**Kick-off memo: isolation transformer for chassis mounting**

Our cabinet-building customers need to run 115 V instruments from 230 V mains, with no conductor shared between the two sides. We will build a mains isolation transformer that they screw into an earthed, closed cabinet. Volume is 10,000 a year.

**Electrical**
- Input 230 V, 50 Hz.
- Two separate outputs of 115 V, 0.28 A each (65 VA in all), within 10% from no load to full load. Customers also link them in series for 230 V, or in parallel for 115 V at 0.56 A.
- Continuous duty in 40 °C cabinet air, no fan. The air can be damp, and the unit must not buzz.
- EN 61558-2-4: at least 6 mm along surfaces from input to output, 3 mm from live parts to earthed metal, and 4 kV for 60 s between input and output.
- Overload fuses are in the cabinet.

**Fit**
- At most 80 mm wide, 105 mm deep over the terminals and 100 mm high; under 2 kg.
- Chassis holes are for M4 screws, in two rows 69.5 mm apart. Within a row the pitch varies from 20 to 50 mm. The chassis may lie flat or stand upright.
- Circuit wires arrive at the front with 4.8 x 0.8 receptacles to IEC 61210, the earth wire at any side with a 6.3 x 0.8 one. Each circuit terminal must take 67 N, pushed on and pulled off.
- The whole unit is swapped when it fails; nobody repairs it.

**Cost and shop**
- Works cost under 15 euros.
- We are coil winders. Bench hours are our tightest limit, so hand work per unit must be short and simple.
- We can pay for one tool per shape, but not for left- and right-hand versions.

The designer's answer:

**What the brief comes down to**

The two outputs take 65 VA in all. With about 9 W of losses the input draws (65 + 9) / 230 = 0.32 A. The mechanical loads are 67 N on a terminal, both ways, and 17 N of weight on an upright chassis.

**Choosing a core that fits 80 mm**

1. *Stamped E and I core, not a ring.* A ring core is lighter, but all 1,620 turns must be shuttled through its hole and the input-to-output barrier taped by hand. Bench hours rule it out. An E and I core takes coils wound on an open bobbin.

2. *Size EI 84, standing up.* It is 84 x 70 mm. The 84 side is too long for the width, so it becomes the height.
   - EI 96 is 80 mm wide, which leaves nothing for an earth terminal on its side. Even with its stack thinned to the same flux density it has about 0.2 kg more steel.
   - EI 78 with the same stack needs 840 and 452 turns. In this wire the two outputs take 24 layers, 9.9 mm with insulation, in about 10.2 mm. That leaves 0.3 mm for uneven winding.

3. *Flux.* 72 sheets of 0.5 mm give 28 x 36 = 1,008 mm² in the centre leg. With 780 primary turns, 230 / (4.44 x 50 x 780 x 0.001008) = 1.32 T. Ordinary M400-50A steel is enough, which serves the cost aim. Two E's laid tip to tip leave two 84 x 14 strips in their windows, and these are the I's.

4. *Welded butt joint.* Interleaving 72 pairs by hand costs bench time. Instead the sheets interlock in the die, and two TIG seams, top and bottom, join E to I. The price is a joint that must seat on all three legs, because a gap raises no-load current and hum.

**Keeping 230 V away from the outputs**

5. *Two chambers side by side.* One wide chamber would also hold the coils: with 3 mm margins it needs 22 layers, 8.6 mm of 11.2. But its barrier would be taped on every unit. A moulded middle wall, 2.2 mm thick and unbroken, is right every time. At its tightest the copper-to-copper path over it is 3.7 up, 1.8 across and 1.5 down: 7.0 mm. The price is looser coupling and more voltage drop.

6. *One wire for all three windings.* Copper of 0.355 mm (0.099 mm²) carries 3.2 A/mm² in the primary and 2.8 in the secondaries. That means one reel and one setting. At 44 turns a layer the primary takes 18 layers, 7.1 mm deep. Each secondary takes 10. Even layer counts bring both ends out at the outer flange.

7. *420 turns per output.* This is 8% over the plain ratio, to cover the drop: 230 x 420 / 780 = 124 V off load and an estimated 115 V warm at full load. A 0.2 mm film with edges turned up 2.5 mm parts the two outputs.

8. *Covers.* The coil sits under 3 mm from the outer legs. A 0.8 mm channel over each side of the coil, with 3.5 mm lips outside the flanges, makes the path to the core about 7 mm. Both covers are the same piece.

**Terminals for 67 N**

9. *Pressed-in tabs, not moulded-in.* Loading six inserts per shot costs labour. Each brass tab has 5.4 mm shoulders on a 4.1 mm slot: 67 / (2 x 0.65 x 0.8) = 64 MPa on the nylon when pushed. Three pairs of barbs bite 0.15, 0.20 and 0.25 mm a side: 67 / 0.96 = 70 MPa when pulled. The tail is bent outward behind the rail as a second stop, and the winding wire is soldered to it directly.

10. *Positions.* Two tabs stand left for the input and four right for the outputs. The middle two on the right are 7 mm apart and take the series link; the others are at least 14 apart.

11. *Earth.* A bought 6.3 x 0.8 tag is welded across the bare sheet edges of the I, so no screw lies between the earth wire and the core.

**Reaching the chassis holes**

12. *Two identical angle feet.* They are 1.2 mm steel, clamped through the lower core holes by two M4 x 50 screws. Slots 23 x 4.5 mm accept pitches from 16.6 to 54.6 mm, with rows 37.5 + 2 x 16 = 69.5 apart. The core stands 3 mm up, just above the 2.7 mm outer bend, so it bears on flat steel. On an upright chassis with level rows, one row is pulled with 17 x 45 / 69.5 = 11 N. At the foot's weakest section, through its two screw holes, that is 11 x 16 / 14.6 = 12 MPa.

**How each piece is made at 10,000 a year**

- E and I stacks: progressive die with interlocks; one outline through the stack, with sunken seams open to the torch.
- Bobbin: injection moulded PA6-GF30 V0. The halves form chambers and rails, two slides form the bore and flange outsides; 0.5° draft.
- Covers: the same nylon, open-and-shut mould, gated on an end edge so that no scar stands in the core window.
- Windings, film and paper wraps: applied on the winder.
- Tabs: stamped from 0.8 mm C260 brass, coined at the tip and tinned.
- Feet: pierced and bent from DC01 in a progressive die, then zinc plated.
- Label: die-cut polyester.
- Bought: screws, nuts, washers, serrated lock washers, earth tag, solder.

**Order of assembly**

1. Press six tabs into the rails and bend their tails.
2. Wind and wrap the primary. Wind the inner secondary, film, outer secondary and wrap. Lead each end out through the slot behind its tab.
3. Solder the six ends briefly; long heat loosens a tab in the nylon. Check continuity.
4. Press on both covers.
5. Weld the earth tag to the I. Push the E through the bobbin, clamp the I on and weld both seams.
6. Cap the blades, mask the foot seats, impregnate with varnish and bake.
7. Screw on the feet on a flat plate.
8. Test ratio, phase and insulation; add the label.

**Check against the brief**

- 115 V within 10%: off load met, 124 V (+8%). Full load to be tested.
- 0.28 A per output: 2.8 A/mm²; heating to be tested. In parallel at 0.56 A the inner coil takes an estimated 0.30 A, because its turns are shorter.
- 40 °C, continuous: to be tested; estimated rise 40 K.
- Damp and buzz: varnish addresses both; to be tested.
- 6 mm input to output: met, 7.0 mm from copper to copper, and 6.4 mm even from the surface of one paper wrap to the other.
- 3 mm to earthed metal: met; the covers and the bobbin's collars lengthen the short paths, to about 7 mm round a cover's lip and, from the nearest lead, 3.0 to a collar's edge, 1.4 across and 0.8 to the core: about 5 mm.
- 4 kV: to be tested.
- Size: met, 70.8 wide over the earth tag, 91.2 deep, 87.1 high.
- Mass: met, 1.7 kg.
- Chassis holes, flat or upright: met flat and with level rows, 16.6 to 54.6 mm against 20 to 50, and 12 MPa against a yield of at least 140 for DC01. If the slots run vertically, only screw friction stops sliding; that stays open until a tightening torque that holds the 17 N is worked out.
- Receptacles: blade sizes met. The 2.0 mm hole also takes a soldered wire but exceeds the standard's detent hole, so grip is to be tested.
- 67 N: not yet shown. Bearing stresses are 64 and 70 MPa, against roughly 100 for damp PA6-GF30 at room temperature; bending of the rail is to be worked out and tested, also warm.
- Swap as a unit: met; seven receptacles and four screws.
- 15 euros: not costed. Common steel, the I's cut from the E windows, one wire size and the welded core serve it; material prices and labour must be added up before release.
- Short, simple hand work: not timed. The six solder joints and the welding need bench times first.
- One tool per shape: met; feet and covers are not handed.

Trade-offs I accept:
- The unit is not short-circuit-proof. It relies on slow fuses, 0.5 A in and 0.315 A per output.
- The film between the outputs is working insulation, not a safety barrier.
- The middle pair needs receptacles under 7 mm wide, and its solder joints are cramped. Whether the customers' receptacles are that narrow, sleeves included, has still to be asked.
- The rails overhang front chassis screws set more than about 30 mm apart, and the flanges overhang rear ones set about 30 to 46 mm apart. Those need hex heads and a spanner.

design.py (build123d, millimetres) builds the pieces and their assembly, and ends with product, the parts list, where each made piece names the folder of its shop programs. Its other words: bodies: what moves as one, the first standing still; joins: how the copies of a body hold; order: each copy with the way it comes from, and how far; stands: false if it is held, hung or bolted down; mounted: what a wall, door or bench holds; set: formed after fitting; in_place: wound, tied or threaded where it sits; yearly: how many are made in a year; spec: the ratings, loads, sizes and flows of such a product; tools: tool points with their payload; harnesses: wires and cables with their ends, holds and runs, cut to length.

FILE: design.py
"""Chassis-mount isolation transformer, 65 VA, 230 V to 2 x 115 V."""
from math import copysign, pi, radians, tan

from build123d import *


# Rating: built into an enclosure, behind outside fuses (input T 500 mA, each output T 315 mA)
VOLTS, OUT_VOLTS, HZ, VA = 230, 115, 50, 65
IN_AMPS, OUT_AMPS = 0.32, 0.28
PRIMARY_TURNS = 780  # 1.3 T in the tongue
SECONDARY_TURNS = 420  # 8% over the ratio for the drop under load
WIRE = 0.355  # IEC 60317-20 grade 1, solderable, class 155, 0.392 over the enamel

# Core: EI 84 of IEC 60740-1
CORE_H, CORE_W, LEG, WINDOW_L = 84, 70, 14, 42
TONGUE = 2 * LEG
STACK, SHEET, SHEETS = 37.5, 0.5, 72
LINE_EVERY, LINE_W, LINE_DEPTH = 3, 0.25, 0.25  # die roll and break of the blanked edges, as one line for three sheets
HOLE_D, HOLE_X, HOLE_Z = 4.5, 28, 35
SEAM_W, SEAM_DEPTH = 5, 0.6
CRATER_R, CRATER_OUT = 4.5, 2.2  # the arc melts the corner away at each end of a seam; drawn into the stacks
LIFT = 3
AXIS_Z = LIFT + CORE_H / 2

# Bobbin, from the middle of the tongue
DRAFT = 0.5
SLOPE = tan(radians(DRAFT))
BORE_Y, BORE_Z = STACK + 0.5, TONGUE + 0.5  # EI 84 bobbin
WALL, TUBE_R, BORE_LEAD_IN = 1.3, 1.2, 0.4
TUBE_Y = BORE_Y / 2 + WALL
TUBE_Z = BORE_Z / 2 + WALL + TUBE_Y * SLOPE
DIVIDER_X, CHAMBER_X, FLANGE_X = 1.1, 18.35, 19.85
FLANGE_Y, FLANGE_Z, FLANGE_R = 35.5, 26.9, 3.5
RAIL_X, RAIL_Y, RAIL_DEPTH, RAIL_R, RAIL_EDGE_R = 25, 33, 4.4, 1.2, 0.6
PITCH, PLACES = 7, 7
TAB_SLOT_W, MOUTH_W, MOUTH_DEPTH, MOUTH_ANGLE = 4.1, 1.1, 0.5, 20
LEAD_SLOT_W, LEAD_SLOT_R = 2.6, 0.9
LEAD_SLOTS = [(21.2, 29), (21.2, 32.8), (21.2, 31), (23.8, 32.8)]  # inner and outer end, from the middle place outward
NOTCH_W, NOTCH_DEPTH, NOTCH_R = 3, 14, 2
COLLAR_Y, COLLAR_Z, COLLAR_T, COLLAR_H, COLLAR_R = 20.3, 23.2, 1.4, 5, 4
RELIEF_L, RELIEF_DEPTH, RELIEF_ANGLE = 32, 1.2, 30
RIB_H, RIB_R = 3.6, 0.45
RIBS = [(2.5 * PITCH, 1.6, -RAIL_Y, 2.8), (1.5 * PITCH, WALL, -25, 0.5),  # height on the flange, thickness, end, rise at the end
        (2.5 * PITCH, WALL, RAIL_Y, 0.5)]  # rear pair

# Cover
COVER_L, COVER_T, LIP, COVER_PLAY = 61, 0.8, 3.5, 0.15
KEY_W, KEY_DEPTH, KEY_R, KEY_GRIP = 6, 0.3, 1, 0.1  # a key in each lip sits tight in a groove in the flange
COVER_Z = FLANGE_Z + 0.1  # the keys bottom first and leave room for the bobbin's gate scar
COIL_Z = LIFT + LEG + COVER_T + COVER_Z  # the lower cover lies on the lower leg

# Coils: the build is measured in the windows; at the free ends the turns swell and bow
COIL_W, COIL_X = CHAMBER_X - DIVIDER_X, (CHAMBER_X + DIVIDER_X) / 2
PRIMARY_BUILD, OUTER_BUILD = 7.3, 9.5
INNER_BUILD, FILM_T, CUFF_H = 4.6, 0.2, 2.5
WRAP_T = 0.3
SWELL, BOW, ROUNDING = 1.13, 0.35, 0.9

# Tab: flat quick-connect 4.8 x 0.8 of IEC 61210
TAB_T, TAB_X, TAB_BEND_R = 0.8, 23.2, 0.8
BLADE_W, BLADE_L, BLADE_CHAMFER = 4.8, 9, 0.7
BEVEL_L, BEVEL_ANGLE = 1.4, 10  # lead-in on both faces
TAB_HOLE_D, TAB_HOLE_AT = 2, 3.2  # wider than the standard's detent hole, to take a soldered wire too
SHOULDER_W, SHOULDER_L, SHANK_W = 5.4, 3, 4
BARB_L, BARBS = 0.9, [(1.2, 4.6), (2.2, 4.5), (3.2, 4.4)]  # place and width: each pair bites deeper than the one ahead
TAIL_L, NECK_W, NECK_L, HEAD_L, TAIL_R = 7.8, 2, 2.6, 1.4, 0.4
NECK_X = TAB_T / 2 + TAB_BEND_R + TAIL_L - HEAD_L - NECK_L / 2
NECK_Y = RAIL_DEPTH + TAB_BEND_R + TAB_T / 2
SOLDER_D, SOLDER_L, SOLDER_R = 3.6, 4.2, 1.5

# Leads: the windings' own wire, unsleeved, each through the flange slot behind its tab
LEAD_WIRE = f"{pi * WIRE**2 / 4:.3f} mm2 brown enamelled copper"
LEAD_STAND_OFF = 2  # from the flange, clear of the turns that lie open in the slot
LEAD_BESIDE, LOOP_BACK, LOOP_RISE = 1.2, 2.5, 3  # from the tail's middle: a lead along either face, and a loop round its edge
TURNS_X = TAB_X + NECK_X - NECK_L / 4  # where the turns round the neck begin
WINDINGS = {"Primary": IN_AMPS, "Inner secondary": OUT_AMPS, "Outer secondary": OUT_AMPS}
# Start and finish of each winding: net, side, place on the rail, how far forward the lead leaves its coil,
# its free length, and whether it loops over (1) or under (-1) the tail or stays behind it (0)
TERMINALS = [("N", -1, -1, 21.7, 15.5, 0), ("L", -1, 3, 24.5, 13, 0),
             ("S1 start", 1, 2, 21.7, 15.5, 0), ("S1 finish", 1, 0, 25, 12.5, 0),
             ("S2 start", 1, -1, 28.3, 13, -1), ("S2 finish", 1, -3, 27.6, 13, 1)]  # the close middle pair takes the series link

# Foot: T slots for the M4 screws that hold and bond it to the earthed chassis, ISO 273
FOOT_T, FOOT_L, FOOT_H, FOOT_BEND_R = 1.2, 23, 16.3, 1.5
SLOT_X, SLOT_Y, SLOT_L, SLOT_W, SLOT_R = 17.8, 16, 23, 4.5, 0.8
STEM_X, STEM_W, STEM_L = 21, 6, 7

# Label
LABEL_L, LABEL_W, LABEL_T, LABEL_R = 50, 23, 0.1, 2

# M4 hardware: ISO 1207 screw, ISO 7089 washer, DIN 6798 A lock washer, ISO 4032 nut
THREAD_D, THREAD_PITCH, SCREW_L = 4, 0.7, 50
SCREW_HEAD_D, SCREW_HEAD_H, SCREW_EDGE, DRIVE_W, DRIVE_DEPTH = 7, 2.6, 0.4, 1.2, 1.2
WASHER_D, WASHER_BORE, WASHER_T = 9, 4.3, 0.8
LOCK_D, LOCK_T, LOCK_TEETH, LOCK_TOOTH_L = 8, 0.5, 11, 1
NUT_AF, NUT_H = 7, 3.2
CLAMP_Y = STACK / 2 + FOOT_T

# Earth tag, welded across the sheets' bare edges on the left side: flat quick-connect 6.3 x 0.8 of IEC 61210
EARTH_W, EARTH_T, EARTH_LAP, EARTH_REACH, EARTH_HOLE_D, EARTH_HOLE_AT = 6.3, 0.8, 9, 11, 1.7, 4.5


def core_stack(keep):
    """The stack on one side of the butt joint."""
    joint = -WINDOW_L / 2
    seam_r = SEAM_W**2 / (8 * SEAM_DEPTH) + SEAM_DEPTH / 2
    with BuildPart() as stack:
        with BuildSketch(Plane.XZ):
            Rectangle(CORE_W, CORE_H)
            with GridLocations(0, TONGUE + LEG, 1, 2):
                Rectangle(WINDOW_L, LEG, mode=Mode.SUBTRACT)
            with GridLocations(2 * HOLE_X, 2 * HOLE_Z, 2, 2):
                Circle(HOLE_D / 2, mode=Mode.SUBTRACT)
            with Locations((joint, 0)), GridLocations(0, CORE_H + 2 * (seam_r - SEAM_DEPTH), 1, 2):
                Circle(seam_r, mode=Mode.SUBTRACT)  # the sunken weld seams, stamped in
        extrude(amount=STACK / 2, both=True)
        with Locations((joint, 0)), Locations(Plane.YZ), GridLocations(STACK + 2 * CRATER_OUT, CORE_H + 2 * CRATER_OUT, 2, 2):
            Sphere(CRATER_R, mode=Mode.SUBTRACT)
        # Lines between the sheets
        with BuildSketch(*[Plane.XZ.offset(STACK * (n / SHEETS - 0.5)) for n in range(LINE_EVERY, SHEETS, LINE_EVERY)]):
            Rectangle(CORE_W, CORE_H)
            Rectangle(CORE_W - 2 * LINE_DEPTH, CORE_H - 2 * LINE_DEPTH, mode=Mode.SUBTRACT)
        extrude(amount=LINE_W / 2, both=True, mode=Mode.SUBTRACT)
        split(bisect_by=Plane.YZ.offset(joint), keep=keep)
    return stack.part


def make_e_stack():
    return core_stack(Keep.TOP)


def make_i_stack():
    return core_stack(Keep.BOTTOM)


def drafted_outline(y, z, radius):
    """A rounded rectangle whose top and bottom fall by the draft to front and rear."""
    with BuildSketch() as outline:
        top = [(y, z - y * SLOPE), (0, z), (-y, z - y * SLOPE)]
        Polygon(*top, *[(-u, -v) for u, v in top], align=None)
        fillet([corner for corner in outline.vertices() if abs(corner.X) > radius], radius)
    return outline.sketch


def tube_outline():
    return drafted_outline(TUBE_Y, TUBE_Z, TUBE_R)


def chamber(inset=0):
    """The room between two walls, drafted to front and rear, less an inset from each."""
    half, reach = COIL_W / 2 - inset, RAIL_Y + RAIL_DEPTH
    with BuildPart() as room:
        with BuildSketch():
            wall = [(half + abs(y) * SLOPE, y) for y in (-reach, 0, reach)]
            Polygon(*wall, *[(-x, -y) for x, y in wall], align=None)
        extrude(amount=CORE_H / 2, both=True)
    return room.part


def make_bobbin():
    """The right half, mirrored about the middle wall."""
    flange_face = Plane.YZ.offset(FLANGE_X)
    room = chamber()
    with BuildPart() as bobbin:
        # Unbroken middle wall
        with BuildSketch(Plane.YZ):
            add(drafted_outline(FLANGE_Y, FLANGE_Z, FLANGE_R))
        extrude(amount=2 * WALL)
        # Flange with lead slots in front and notches behind
        with BuildSketch(flange_face) as flange:
            Rectangle(2 * FLANGE_Y, 2 * FLANGE_Z)
            fillet(flange.vertices().group_by(Axis.X)[-1], FLANGE_R)
            with Locations((FLANGE_Y, PITCH), (FLANGE_Y, -PITCH)):
                SlotOverall(2 * NOTCH_DEPTH, NOTCH_W, mode=Mode.SUBTRACT)
            fillet(flange.vertices().group_by(Axis.X)[-1].sort_by(Axis.Y)[1:-1], NOTCH_R)
            for place in range(-(PLACES // 2), PLACES // 2 + 1):
                inner, outer = LEAD_SLOTS[abs(place)]
                with Locations((-(inner + outer) / 2, place * PITCH)):
                    RectangleRounded(outer - inner, LEAD_SLOT_W, LEAD_SLOT_R, mode=Mode.SUBTRACT)
            split(bisect_by=Plane.YZ.offset(-RAIL_Y))
        extrude(amount=-2 * WALL)
        # Terminal rail with a snug tab slot and its flared mouth at each place
        with BuildSketch(Plane.XZ.offset(RAIL_Y)), Locations((FLANGE_X, 0)):
            RectangleRounded(2 * (RAIL_X - FLANGE_X), 2 * FLANGE_Z, RAIL_R)
        extrude(amount=RAIL_DEPTH, taper=DRAFT)
        fillet(bobbin.faces().sort_by(Axis.Y)[0].edges(), RAIL_EDGE_R)
        with BuildSketch(Plane.XZ.offset(RAIL_Y)), Locations((TAB_X, 0)), GridLocations(0, PITCH, 1, PLACES):
            Rectangle(TAB_T, TAB_SLOT_W)
        extrude(amount=RAIL_DEPTH, mode=Mode.SUBTRACT)
        with BuildSketch(Plane.XZ.offset(RAIL_Y + RAIL_DEPTH)), Locations((TAB_X, 0)), GridLocations(0, PITCH, 1, PLACES):
            Rectangle(MOUTH_W, TAB_SLOT_W)
        extrude(amount=-MOUTH_DEPTH, taper=MOUTH_ANGLE, mode=Mode.SUBTRACT)
        # Chamber
        with Locations((COIL_X, 0)):
            add(room, mode=Mode.SUBTRACT)
        # Grooves for the covers' keys
        with BuildSketch(flange_face), GridLocations(0, 2 * COVER_Z, 1, 2):
            Rectangle(KEY_W - KEY_GRIP, 2 * LIP)
        extrude(amount=-KEY_DEPTH, mode=Mode.SUBTRACT)
        # Collars astride the core
        with BuildSketch(flange_face), GridLocations(2 * COLLAR_Y, 0, 2, 1):
            Rectangle(COLLAR_T, 2 * COLLAR_Z)
        extrude(amount=COLLAR_H, taper=DRAFT)
        fillet(bobbin.edges(Select.LAST).filter_by(Axis.Y).group_by(Axis.X)[-1], COLLAR_R)
        with BuildSketch(flange_face.offset(COLLAR_H)):
            Rectangle(2 * (COLLAR_Y + 2 * WALL), RELIEF_L)
        extrude(amount=-RELIEF_DEPTH, taper=RELIEF_ANGLE, mode=Mode.SUBTRACT)
        # Ribs with rounded crests between the slots
        for z, thickness, end, rise in RIBS:
            root = copysign(COLLAR_Y, end)
            with BuildSketch(Plane.XY.offset(z), Plane.XY.offset(-z)):
                Polygon((FLANGE_X, root), (FLANGE_X + RIB_H, root), (FLANGE_X + rise, end), (FLANGE_X, end), align=None)
            ribs = extrude(amount=thickness / 2, both=True, mode=Mode.PRIVATE)
            add([rib.fillet(RIB_R, rib.edges().sort_by(SortBy.LENGTH)[-2:]) for rib in ribs.solids()])
        # Tube, and its drafted bore with a flared mouth for the EI 84 tongue
        with BuildSketch(Plane.YZ):
            add(tube_outline())
        extrude(amount=FLANGE_X)
        throat = FLANGE_X - 2 * BORE_LEAD_IN
        for x, flare in ((0, 0), (throat, throat * SLOPE), (FLANGE_X, throat * SLOPE + BORE_LEAD_IN)):
            with BuildSketch(Plane.YZ.offset(x)):
                Rectangle(BORE_Y + 2 * flare, BORE_Z + 2 * flare)
        loft(ruled=True, mode=Mode.SUBTRACT)
        mirror(about=Plane.YZ)
    return bobbin.part


def make_cover():
    """A channel between coils and outer leg; its lips lengthen the path round the flanges."""
    inside = 2 * (FLANGE_X + COVER_PLAY + LIP * SLOPE)
    with BuildPart() as cover:
        with BuildSketch(Plane.XY.offset(-LIP)):
            Rectangle(inside + 2 * COVER_T, COVER_L)
        extrude(amount=LIP + COVER_T, taper=DRAFT)
        fillet(cover.edges().filter_by(Axis.Y).group_by(Axis.Z)[-1], COVER_T)
        with BuildSketch(Plane.XY.offset(-LIP)):
            Rectangle(inside, 2 * COVER_L)
        extrude(amount=LIP, taper=DRAFT, mode=Mode.SUBTRACT)
        with BuildSketch(Plane.YZ.offset(FLANGE_X - KEY_DEPTH)) as key:
            Rectangle(KEY_W, LIP, align=(Align.CENTER, Align.MAX))
            fillet(key.vertices().group_by(Axis.Y)[0], KEY_R)
        mirror(extrude(amount=COVER_T), about=Plane.YZ)
    return cover.part


def coil_outline(build, wrap=0):
    """The outside of a coil of this build, with a wrap over it if one is given."""
    crown, z = TUBE_Y + SWELL * build, TUBE_Z + build
    y = crown - BOW * build
    with BuildSketch() as outline:
        with BuildLine():
            for side in (1, -1):
                ThreePointArc((side * y, -z), (side * crown, 0), (side * y, z))
                Line((-y, side * z), (y, side * z))
        make_face()
        fillet(outline.vertices(), TUBE_R + ROUNDING * build)
        if wrap:
            offset(amount=wrap)
    return outline.sketch


def layer(inside, outside, inset=0):
    """What is wound between two outlines, from wall to wall or an inset short of them."""
    room = chamber(inset)
    with BuildPart() as wound:
        with BuildSketch(Plane.YZ):
            add(outside)
            add(inside, mode=Mode.SUBTRACT)
        extrude(amount=COIL_W, both=True)
        add(room, mode=Mode.INTERSECT)
    return wound.part


def make_primary_winding():
    return layer(tube_outline(), coil_outline(PRIMARY_BUILD))


def make_primary_wrap():
    return layer(coil_outline(PRIMARY_BUILD), coil_outline(PRIMARY_BUILD, WRAP_T))


def make_inner_secondary_winding():
    return layer(tube_outline(), coil_outline(INNER_BUILD))


def make_interlayer():
    """Over-wide film whose feathered edges turn up both walls and cuff the outer secondary."""
    band, winding = layer(coil_outline(INNER_BUILD), coil_outline(INNER_BUILD, CUFF_H)), make_outer_secondary_winding()
    with BuildPart() as film:
        add(band)
        add(winding, mode=Mode.SUBTRACT)
    return film.part


def make_outer_secondary_winding():
    return layer(coil_outline(INNER_BUILD, FILM_T), coil_outline(OUTER_BUILD), FILM_T)


def make_secondary_wrap():
    return layer(coil_outline(OUTER_BUILD), coil_outline(OUTER_BUILD, WRAP_T))


def tip_bevels(tip, thickness):
    """The wedges that come off both faces of a blade which ends at y = tip."""
    face = thickness / 2
    with BuildPart() as wedges:
        with BuildSketch():
            Polygon((face, tip), (face, tip + BEVEL_L), (face - BEVEL_L * tan(radians(BEVEL_ANGLE)), tip), align=None)
            mirror(about=Plane.YZ)
        extrude(amount=BLADE_W, both=True)
    return wedges.part


def make_tab():
    """The shoulders bear on the rail's front at y = 0; the tail is bent outward behind the rail."""
    tip, bend_x = -SHOULDER_L - BLADE_L, TAB_T / 2 + TAB_BEND_R
    bevels = tip_bevels(tip, TAB_T)
    with BuildPart() as tab:
        with BuildSketch(Plane.YZ) as blade:
            Rectangle(-tip, BLADE_W, align=(Align.MAX, Align.CENTER))
            chamfer(blade.vertices().group_by(Axis.X)[0], BLADE_CHAMFER)
            Rectangle(SHOULDER_L, SHOULDER_W, align=(Align.MAX, Align.CENTER))
            Rectangle(RAIL_DEPTH, SHANK_W, align=(Align.MIN, Align.CENTER))
            for at, width in BARBS:
                Polygon((at, -width / 2), (at + BARB_L, -SHANK_W / 2), (at + BARB_L, SHANK_W / 2), (at, width / 2), align=None)
            with Locations((tip + TAB_HOLE_AT, 0)):
                Circle(TAB_HOLE_D / 2, mode=Mode.SUBTRACT)
        extrude(amount=TAB_T / 2, both=True)
        add(bevels, mode=Mode.SUBTRACT)
        revolve(tab.faces().sort_by(Axis.Y)[-1], Axis((bend_x, RAIL_DEPTH, 0), (0, 0, -1)), 90)
        with BuildSketch(Plane.XZ.offset(-NECK_Y)) as tail:
            with Locations((bend_x + TAIL_L / 2, 0)):
                Rectangle(TAIL_L, SHANK_W)
            with Locations((NECK_X, 0)), GridLocations(0, SHANK_W, 1, 2):
                Rectangle(NECK_L, SHANK_W - NECK_W, mode=Mode.SUBTRACT)
            fillet(tail.vertices().sort_by(Axis.X)[2:], TAIL_R)
        extrude(amount=TAB_T / 2, both=True)
    return tab.part


def make_solder_joint():
    """The bead over the wire's turns on a tab's neck."""
    tab = make_tab()
    with BuildPart() as bead:
        with BuildSketch(Plane.YZ.offset(NECK_X - NECK_L / 2)), Locations((NECK_Y, 0)):
            Circle(SOLDER_D / 2)
        extrude(amount=SOLDER_L)
        fillet(bead.edges().filter_by(GeomType.CIRCLE), SOLDER_R)
        add(tab, mode=Mode.SUBTRACT)
    return bead.part


def make_foot():
    """The upright bears on the core at y = 0."""
    with BuildPart() as foot:
        with BuildSketch(Plane.YZ) as angle:
            Polygon((0, 0), (0, FOOT_H), (-FOOT_T, FOOT_H), (-FOOT_T, FOOT_T), (-FOOT_L, FOOT_T), (-FOOT_L, 0), align=None)
            fillet(angle.vertices().sort_by_distance((-FOOT_T, FOOT_T))[0], FOOT_BEND_R)
            fillet(angle.vertices().sort_by_distance((0, 0))[0], FOOT_BEND_R + FOOT_T)
        extrude(amount=CORE_W / 2, both=True)
        with BuildSketch() as slots:
            with Locations((SLOT_X, -SLOT_Y)):
                Rectangle(SLOT_L, SLOT_W)
            with Locations((STEM_X, STEM_L / 2 - SLOT_Y)):
                Rectangle(STEM_W, STEM_L)
            fillet(slots.vertices(), SLOT_R)
            mirror(about=Plane.YZ)
        extrude(amount=FOOT_T, both=True, mode=Mode.SUBTRACT)
        with BuildSketch(Plane.XZ), Locations((0, AXIS_Z - HOLE_Z)), GridLocations(2 * HOLE_X, 0, 2, 1):
            Circle(HOLE_D / 2)
        extrude(amount=FOOT_T, mode=Mode.SUBTRACT)
    return foot.part


def make_label():
    with BuildPart() as label:
        with BuildSketch():
            RectangleRounded(LABEL_L, LABEL_W, LABEL_R)
        extrude(amount=LABEL_T)
    return label.part


def make_screw():
    with BuildPart() as screw:
        with BuildSketch():
            Circle(SCREW_HEAD_D / 2)
        extrude(amount=SCREW_HEAD_H)
        fillet(screw.edges().sort_by(Axis.Z)[-1], SCREW_EDGE)
        with BuildSketch():
            Circle(THREAD_D / 2)
        extrude(amount=-SCREW_L)
        chamfer(screw.edges().sort_by(Axis.Z)[0], SCREW_EDGE)
        with Locations((0, 0, SCREW_HEAD_H)):
            Box(DRIVE_W, 2 * SCREW_HEAD_D, 2 * DRIVE_DEPTH, mode=Mode.SUBTRACT)
    return screw.part


def make_washer():
    with BuildPart() as washer:
        with BuildSketch():
            Circle(WASHER_D / 2)
            Circle(WASHER_BORE / 2, mode=Mode.SUBTRACT)
        extrude(amount=WASHER_T)
    return washer.part


def make_lock_washer():
    with BuildPart() as washer:
        with BuildSketch():
            Circle(LOCK_D / 2)
            Circle(WASHER_BORE / 2, mode=Mode.SUBTRACT)
            with PolarLocations(LOCK_D / 2, LOCK_TEETH):  # teeth pressed flat
                Rectangle(2 * LOCK_TOOTH_L, LOCK_T, mode=Mode.SUBTRACT)
        extrude(amount=LOCK_T)
    return washer.part


def make_earth_tag():
    """The blade points to -y; the lap behind y = 0 lies on the core."""
    bevels = tip_bevels(-EARTH_REACH, EARTH_T)
    with BuildPart() as tag:
        with BuildSketch(Plane.YZ) as blade:
            with Locations(((EARTH_LAP - EARTH_REACH) / 2, 0)):
                Rectangle(EARTH_LAP + EARTH_REACH, EARTH_W)
            chamfer(blade.vertices().group_by(Axis.X)[0], BLADE_CHAMFER)
            with Locations((EARTH_HOLE_AT - EARTH_REACH, 0)):
                Circle(EARTH_HOLE_D / 2, mode=Mode.SUBTRACT)
        extrude(amount=EARTH_T / 2, both=True)
        add(bevels, mode=Mode.SUBTRACT)
    return tag.part


def make_nut():
    with BuildPart() as nut:
        with BuildSketch():
            RegularPolygon(NUT_AF / 2, 6, major_radius=False)
            Circle(THREAD_D / 2, mode=Mode.SUBTRACT)
        extrude(amount=NUT_H)
    return nut.part


def lead_way(side, place, leaves, loop):
    """A lead's points from coil to neck. Its bends are slack, so that neither a pushed tab nor cooling solder pulls on it."""
    tail_y, on_neck, knee_x = NECK_Y - RAIL_Y - RAIL_DEPTH, (TAB_T + WIRE) / 2, FLANGE_X + LEAD_STAND_OFF
    if loop:  # round the tail's edge and across its front
        way = [(TAB_X, tail_y + LOOP_BACK, LOOP_BACK), (RAIL_X, tail_y - LEAD_BESIDE, LOOP_RISE), (TURNS_X, tail_y - on_neck, -NECK_W / 2)]
    else:  # forward beside the flange and out along the tail's back
        way = [(knee_x, -leaves - LEAD_STAND_OFF, 0), (knee_x, tail_y + LEAD_BESIDE, 0), (TURNS_X, tail_y + on_neck, 0)]
    return [Vector(side * x, y, COIL_Z + place * PITCH + loop * z) for x, y, z in [(CHAMBER_X, -leaves, 0), *way]]


def leads(n, winding, amps):
    """A winding's two ends, laid on the winder and soldered once all coils are wound."""
    coil, ends, runs, wires = f"{winding} winding-1", {}, [], []
    for tab, end in enumerate(("start", "finish"), 2 * n):
        net, side, place, leaves, length, loop = TERMINALS[tab]
        root, *way, neck = lead_way(side, place, leaves, loop)
        tail = f"tab{tab + 1}"
        # The tape that anchors it and pads the slot's edge lies within the winding
        ends[end] = {"on": coil, "by": "lead", "at": list(root), "out": list(way[0] - root)}
        # Its two turns round the neck lie inside the bead
        ends[tail] = {"on": TABS[tab], "by": "solder", "at": list(neck), "out": list(way[-1] - neck), "after": BEADS[tab]}
        runs.append({"via": [end, length, *map(list, way), tail], "dressed": True})
        wires.append([net, f"{end}.1", f"{tail}.1", LEAD_WIRE, amps])
    return {"name": f"{winding} leads", "after": coil, "ends": ends, "runs": runs, "wires": wires}


if __name__ == "__main__":
    core, coil = Pos(0, 0, AXIS_Z), Pos(0, 0, COIL_Z)
    left, right = (Pos(side * COIL_X, 0, COIL_Z) for side in (-1, 1))
    tab_places = [Location((side * TAB_X, -RAIL_Y - RAIL_DEPTH, COIL_Z + place * PITCH), (0, 90 - 90 * side, 0)) for _, side, place, *_ in TERMINALS]
    front, rear = ([Location((x, way * CLAMP_Y, AXIS_Z - HOLE_Z), (-90 * way, 0, 0)) for x in (-HOLE_X, HOLE_X)] for way in (-1, 1))
    cover, tab, solder, foot = make_cover(), make_tab(), make_solder_joint(), make_foot()
    screw, washer, lock_washer, nut = make_screw(), make_washer(), make_lock_washer(), make_nut()
    assembly = Compound(children=[
        core * make_e_stack(),  # E stack-1
        core * make_i_stack(),  # I stack-1
        coil * make_bobbin(),  # Bobbin-1
        *[coil * Rot(0, turn, 0) * Pos(0, 0, COVER_Z) * cover for turn in (0, 180)],  # Cover
        left * make_primary_winding(),  # Primary winding-1
        left * make_primary_wrap(),  # Primary wrap-1
        right * make_inner_secondary_winding(),  # Inner secondary winding-1
        right * make_interlayer(),  # Interlayer-1
        right * make_outer_secondary_winding(),  # Outer secondary winding-1
        right * make_secondary_wrap(),  # Secondary wrap-1
        *[place * tab for place in tab_places],  # Tab
        *[place * solder for place in tab_places],  # Solder joint
        *[Rot(0, 0, turn) * Pos(0, -STACK / 2, 0) * foot for turn in (0, 180)],  # Foot
        *[place * washer for place in front],  # Washer
        *[place * Pos(0, 0, WASHER_T) * screw for place in front],  # Screw
        core * Pos(-(CORE_W + EARTH_T) / 2, STACK / 2, 0) * Rot(0, 0, 180) * make_earth_tag(),  # Earth tag-1
        *[place * lock_washer for place in rear],  # Lock washer
        *[place * Pos(0, 0, LOCK_T) * nut for place in rear],  # Nut
        Pos(0, 0, LIFT + CORE_H) * make_label(),  # Label-1
    ])

TABS = [f"Tab-{n + 1}" for n in range(len(TERMINALS))]
BEADS = [f"Solder joint-{n + 1}" for n in range(len(TERMINALS))]
COVERS = ["Cover-1", "Cover-2"]
CORE_STEEL = {"material": "electrical steel M400-50A", "finish": "#9c9580 steel"}
NYLON = {"material": "PA6-GF30 V0", "finish": "#cfc89a plastic"}
COPPER = {"material": "copper winding", "finish": "copper"}
PAPER = {"material": "insulation winding", "finish": "#6b5836 plastic"}

product = {
    "name": "Chassis-mount isolation transformer",
    "yearly": 10000,
    "pieces": {
        "E stack": {"folder": "e_stack", **CORE_STEEL},
        "I stack": {"folder": "i_stack", **CORE_STEEL},
        "Bobbin": {"folder": "bobbin", **NYLON},
        "Cover": {"folder": "cover", **NYLON},
        "Primary winding": {"folder": "primary_winding", **COPPER},
        "Inner secondary winding": {"folder": "inner_secondary_winding", **COPPER},
        "Outer secondary winding": {"folder": "outer_secondary_winding", **COPPER},
        "Primary wrap": {"folder": "primary_wrap", **PAPER},
        "Interlayer": {"folder": "interlayer", **PAPER},
        "Secondary wrap": {"folder": "secondary_wrap", **PAPER},
        "Tab": {"folder": "tab", "material": "brass C260", "finish": "tin", "set": True},
        "Foot": {"folder": "foot", "material": "steel DC01", "finish": "zinc steel"},
        "Label": {"folder": "label", "material": "polyester film", "finish": "#a9a9ab plastic"},
        "Solder joint": {"bought": "solder wire Sn99.3Cu0.7", "material": "tin", "finish": "tin", "grams": 0.2},
        "Screw": {"bought": "ISO1207 M4x50 slotted cheese-head screw", "material": "steel", "finish": "zinc steel",
                  "threads": [{"male": True, "d": THREAD_D, "pitch": THREAD_PITCH, "from": [0, 0, 0], "to": [0, 0, -SCREW_L]}]},
        "Washer": {"bought": "ISO7089 M4", "finish": "zinc steel"},
        "Lock washer": {"bought": "DIN6798 A4.3 serrated lock washer", "material": "spring steel", "finish": "zinc steel"},
        "Earth tag": {"bought": "weld-on earth tag 6.3 x 0.8", "material": "steel DC01", "finish": "nickel"},
        "Nut": {"bought": "ISO4032 M4", "finish": "zinc steel"},
    },
    "bodies": {"frame": []},
    "joins": [
        ["E stack-1", "I stack-1", "weld"],  # TIG on the outer top and bottom only; the rest of the butt just touches
        ["Earth tag-1", "I stack-1", "weld"],  # TIG along both edges of the lap
        *[[name, "Bobbin-1", "press"] for name in COVERS],  # keys in the grooves
        *[[name, "Bobbin-1", "press"] for name in TABS],  # barbs in the slot
        *[[name, "Bobbin-1", "stake"] for name in TABS],  # the tail is bent over behind the rail, not peened
        *[[bead, name, "solder"] for bead, name in zip(BEADS, TABS)],
        ["Primary winding-1", "Bobbin-1", "glue"],
        ["Primary wrap-1", "Primary winding-1", "glue"],
        ["Inner secondary winding-1", "Bobbin-1", "glue"],
        ["Interlayer-1", "Inner secondary winding-1", "glue"],
        ["Outer secondary winding-1", "Interlayer-1", "glue"],
        ["Secondary wrap-1", "Outer secondary winding-1", "glue"],
        *[[name, "Bobbin-1", "glue"] for name in COVERS],
        ["Bobbin-1", "E stack-1", "glue"],
        ["Label-1", "E stack-1", "glue"],  # self-adhesive
    ],
    # Mains, load, link and earth wires are the installer's: the unit is sold with its seven blades bare
    "harnesses": [leads(n, *winding) for n, winding in enumerate(WINDINGS.items())],
    "order": [
        {"put": ["Bobbin-1"]},
        {"put": TABS, "from": [0, -1, 0], "travel": 20},
        *[{"put": [name], "in_place": "wound"} for name in (
            "Primary winding-1", "Primary wrap-1", "Inner secondary winding-1", "Interlayer-1", "Outer secondary winding-1", "Secondary wrap-1")],
        {"put": BEADS, "in_place": "poured"},  # melted on with an iron
        {"put": ["Cover-1"], "from": [0, 0, 1], "travel": 10},
        {"put": ["Cover-2"], "from": [0, 0, -1], "travel": 10},
        {"put": ["E stack-1"], "from": [1, 0, 0], "travel": 60},
        {"group": "yoke", "steps": [{"put": ["I stack-1"]}, {"put": ["Earth tag-1"], "from": [-1, 0, 0], "travel": 10}]},
        {"put": ["@yoke"], "from": [-1, 0, 0], "travel": 20},
        {"put": ["Foot-1"], "from": [0, -1, 0], "travel": 40},
        {"put": ["Washer-1", "Washer-2"], "from": [0, -1, 0], "travel": 40},
        {"put": ["Screw-1", "Screw-2"], "from": [0, -1, 0], "travel": 80},
        {"put": ["Foot-2"], "from": [0, 1, 0], "travel": 30},
        {"put": ["Lock washer-1", "Lock washer-2"], "from": [0, 1, 0], "travel": 30},
        {"put": ["Nut-1", "Nut-2"], "from": [0, 1, 0], "travel": 30},
        {"put": ["Label-1"], "from": [0, 0, 1], "travel": 10},
    ],
    "stands": False,
    "mounted": ["Foot-1", "Foot-2"],
    "spec": {
        "volts": VOLTS, "amps": OUT_AMPS, "hz": HZ, "watts": VA, "watts_lost": 9, "cooling": "AN", "ip": 0, "grams": 1700,
        "size": [CORE_W, None, LIFT + CORE_H],
        "mates": [["E stack-1", "EI core 84"], ["Bobbin-1", "EI bobbin 84", [FLANGE_X, 0, COIL_Z], [1, 0, 0]],
                  *[[name, "flat quick-connect 4.8 x 0.8"] for name in TABS],
                  ["Earth tag-1", "flat quick-connect 6.3 x 0.8"], ["Foot-1", "chassis slots 4.5"], ["Foot-2", "chassis slots 4.5"]],
        "swap": {"pull": [0, 0, 1], "grip": "E stack-1", "release": "four chassis screws", "live": False, "tools": True},
        "loads": [{"on": "Tab-4", "newtons": 67, "way": [0, way, 0], "at": [TAB_X, -RAIL_Y - RAIL_DEPTH - BLADE_L, COIL_Z]}
                  for way in (1, -1)],  # a receptacle pushed on and pulled off
    },
}
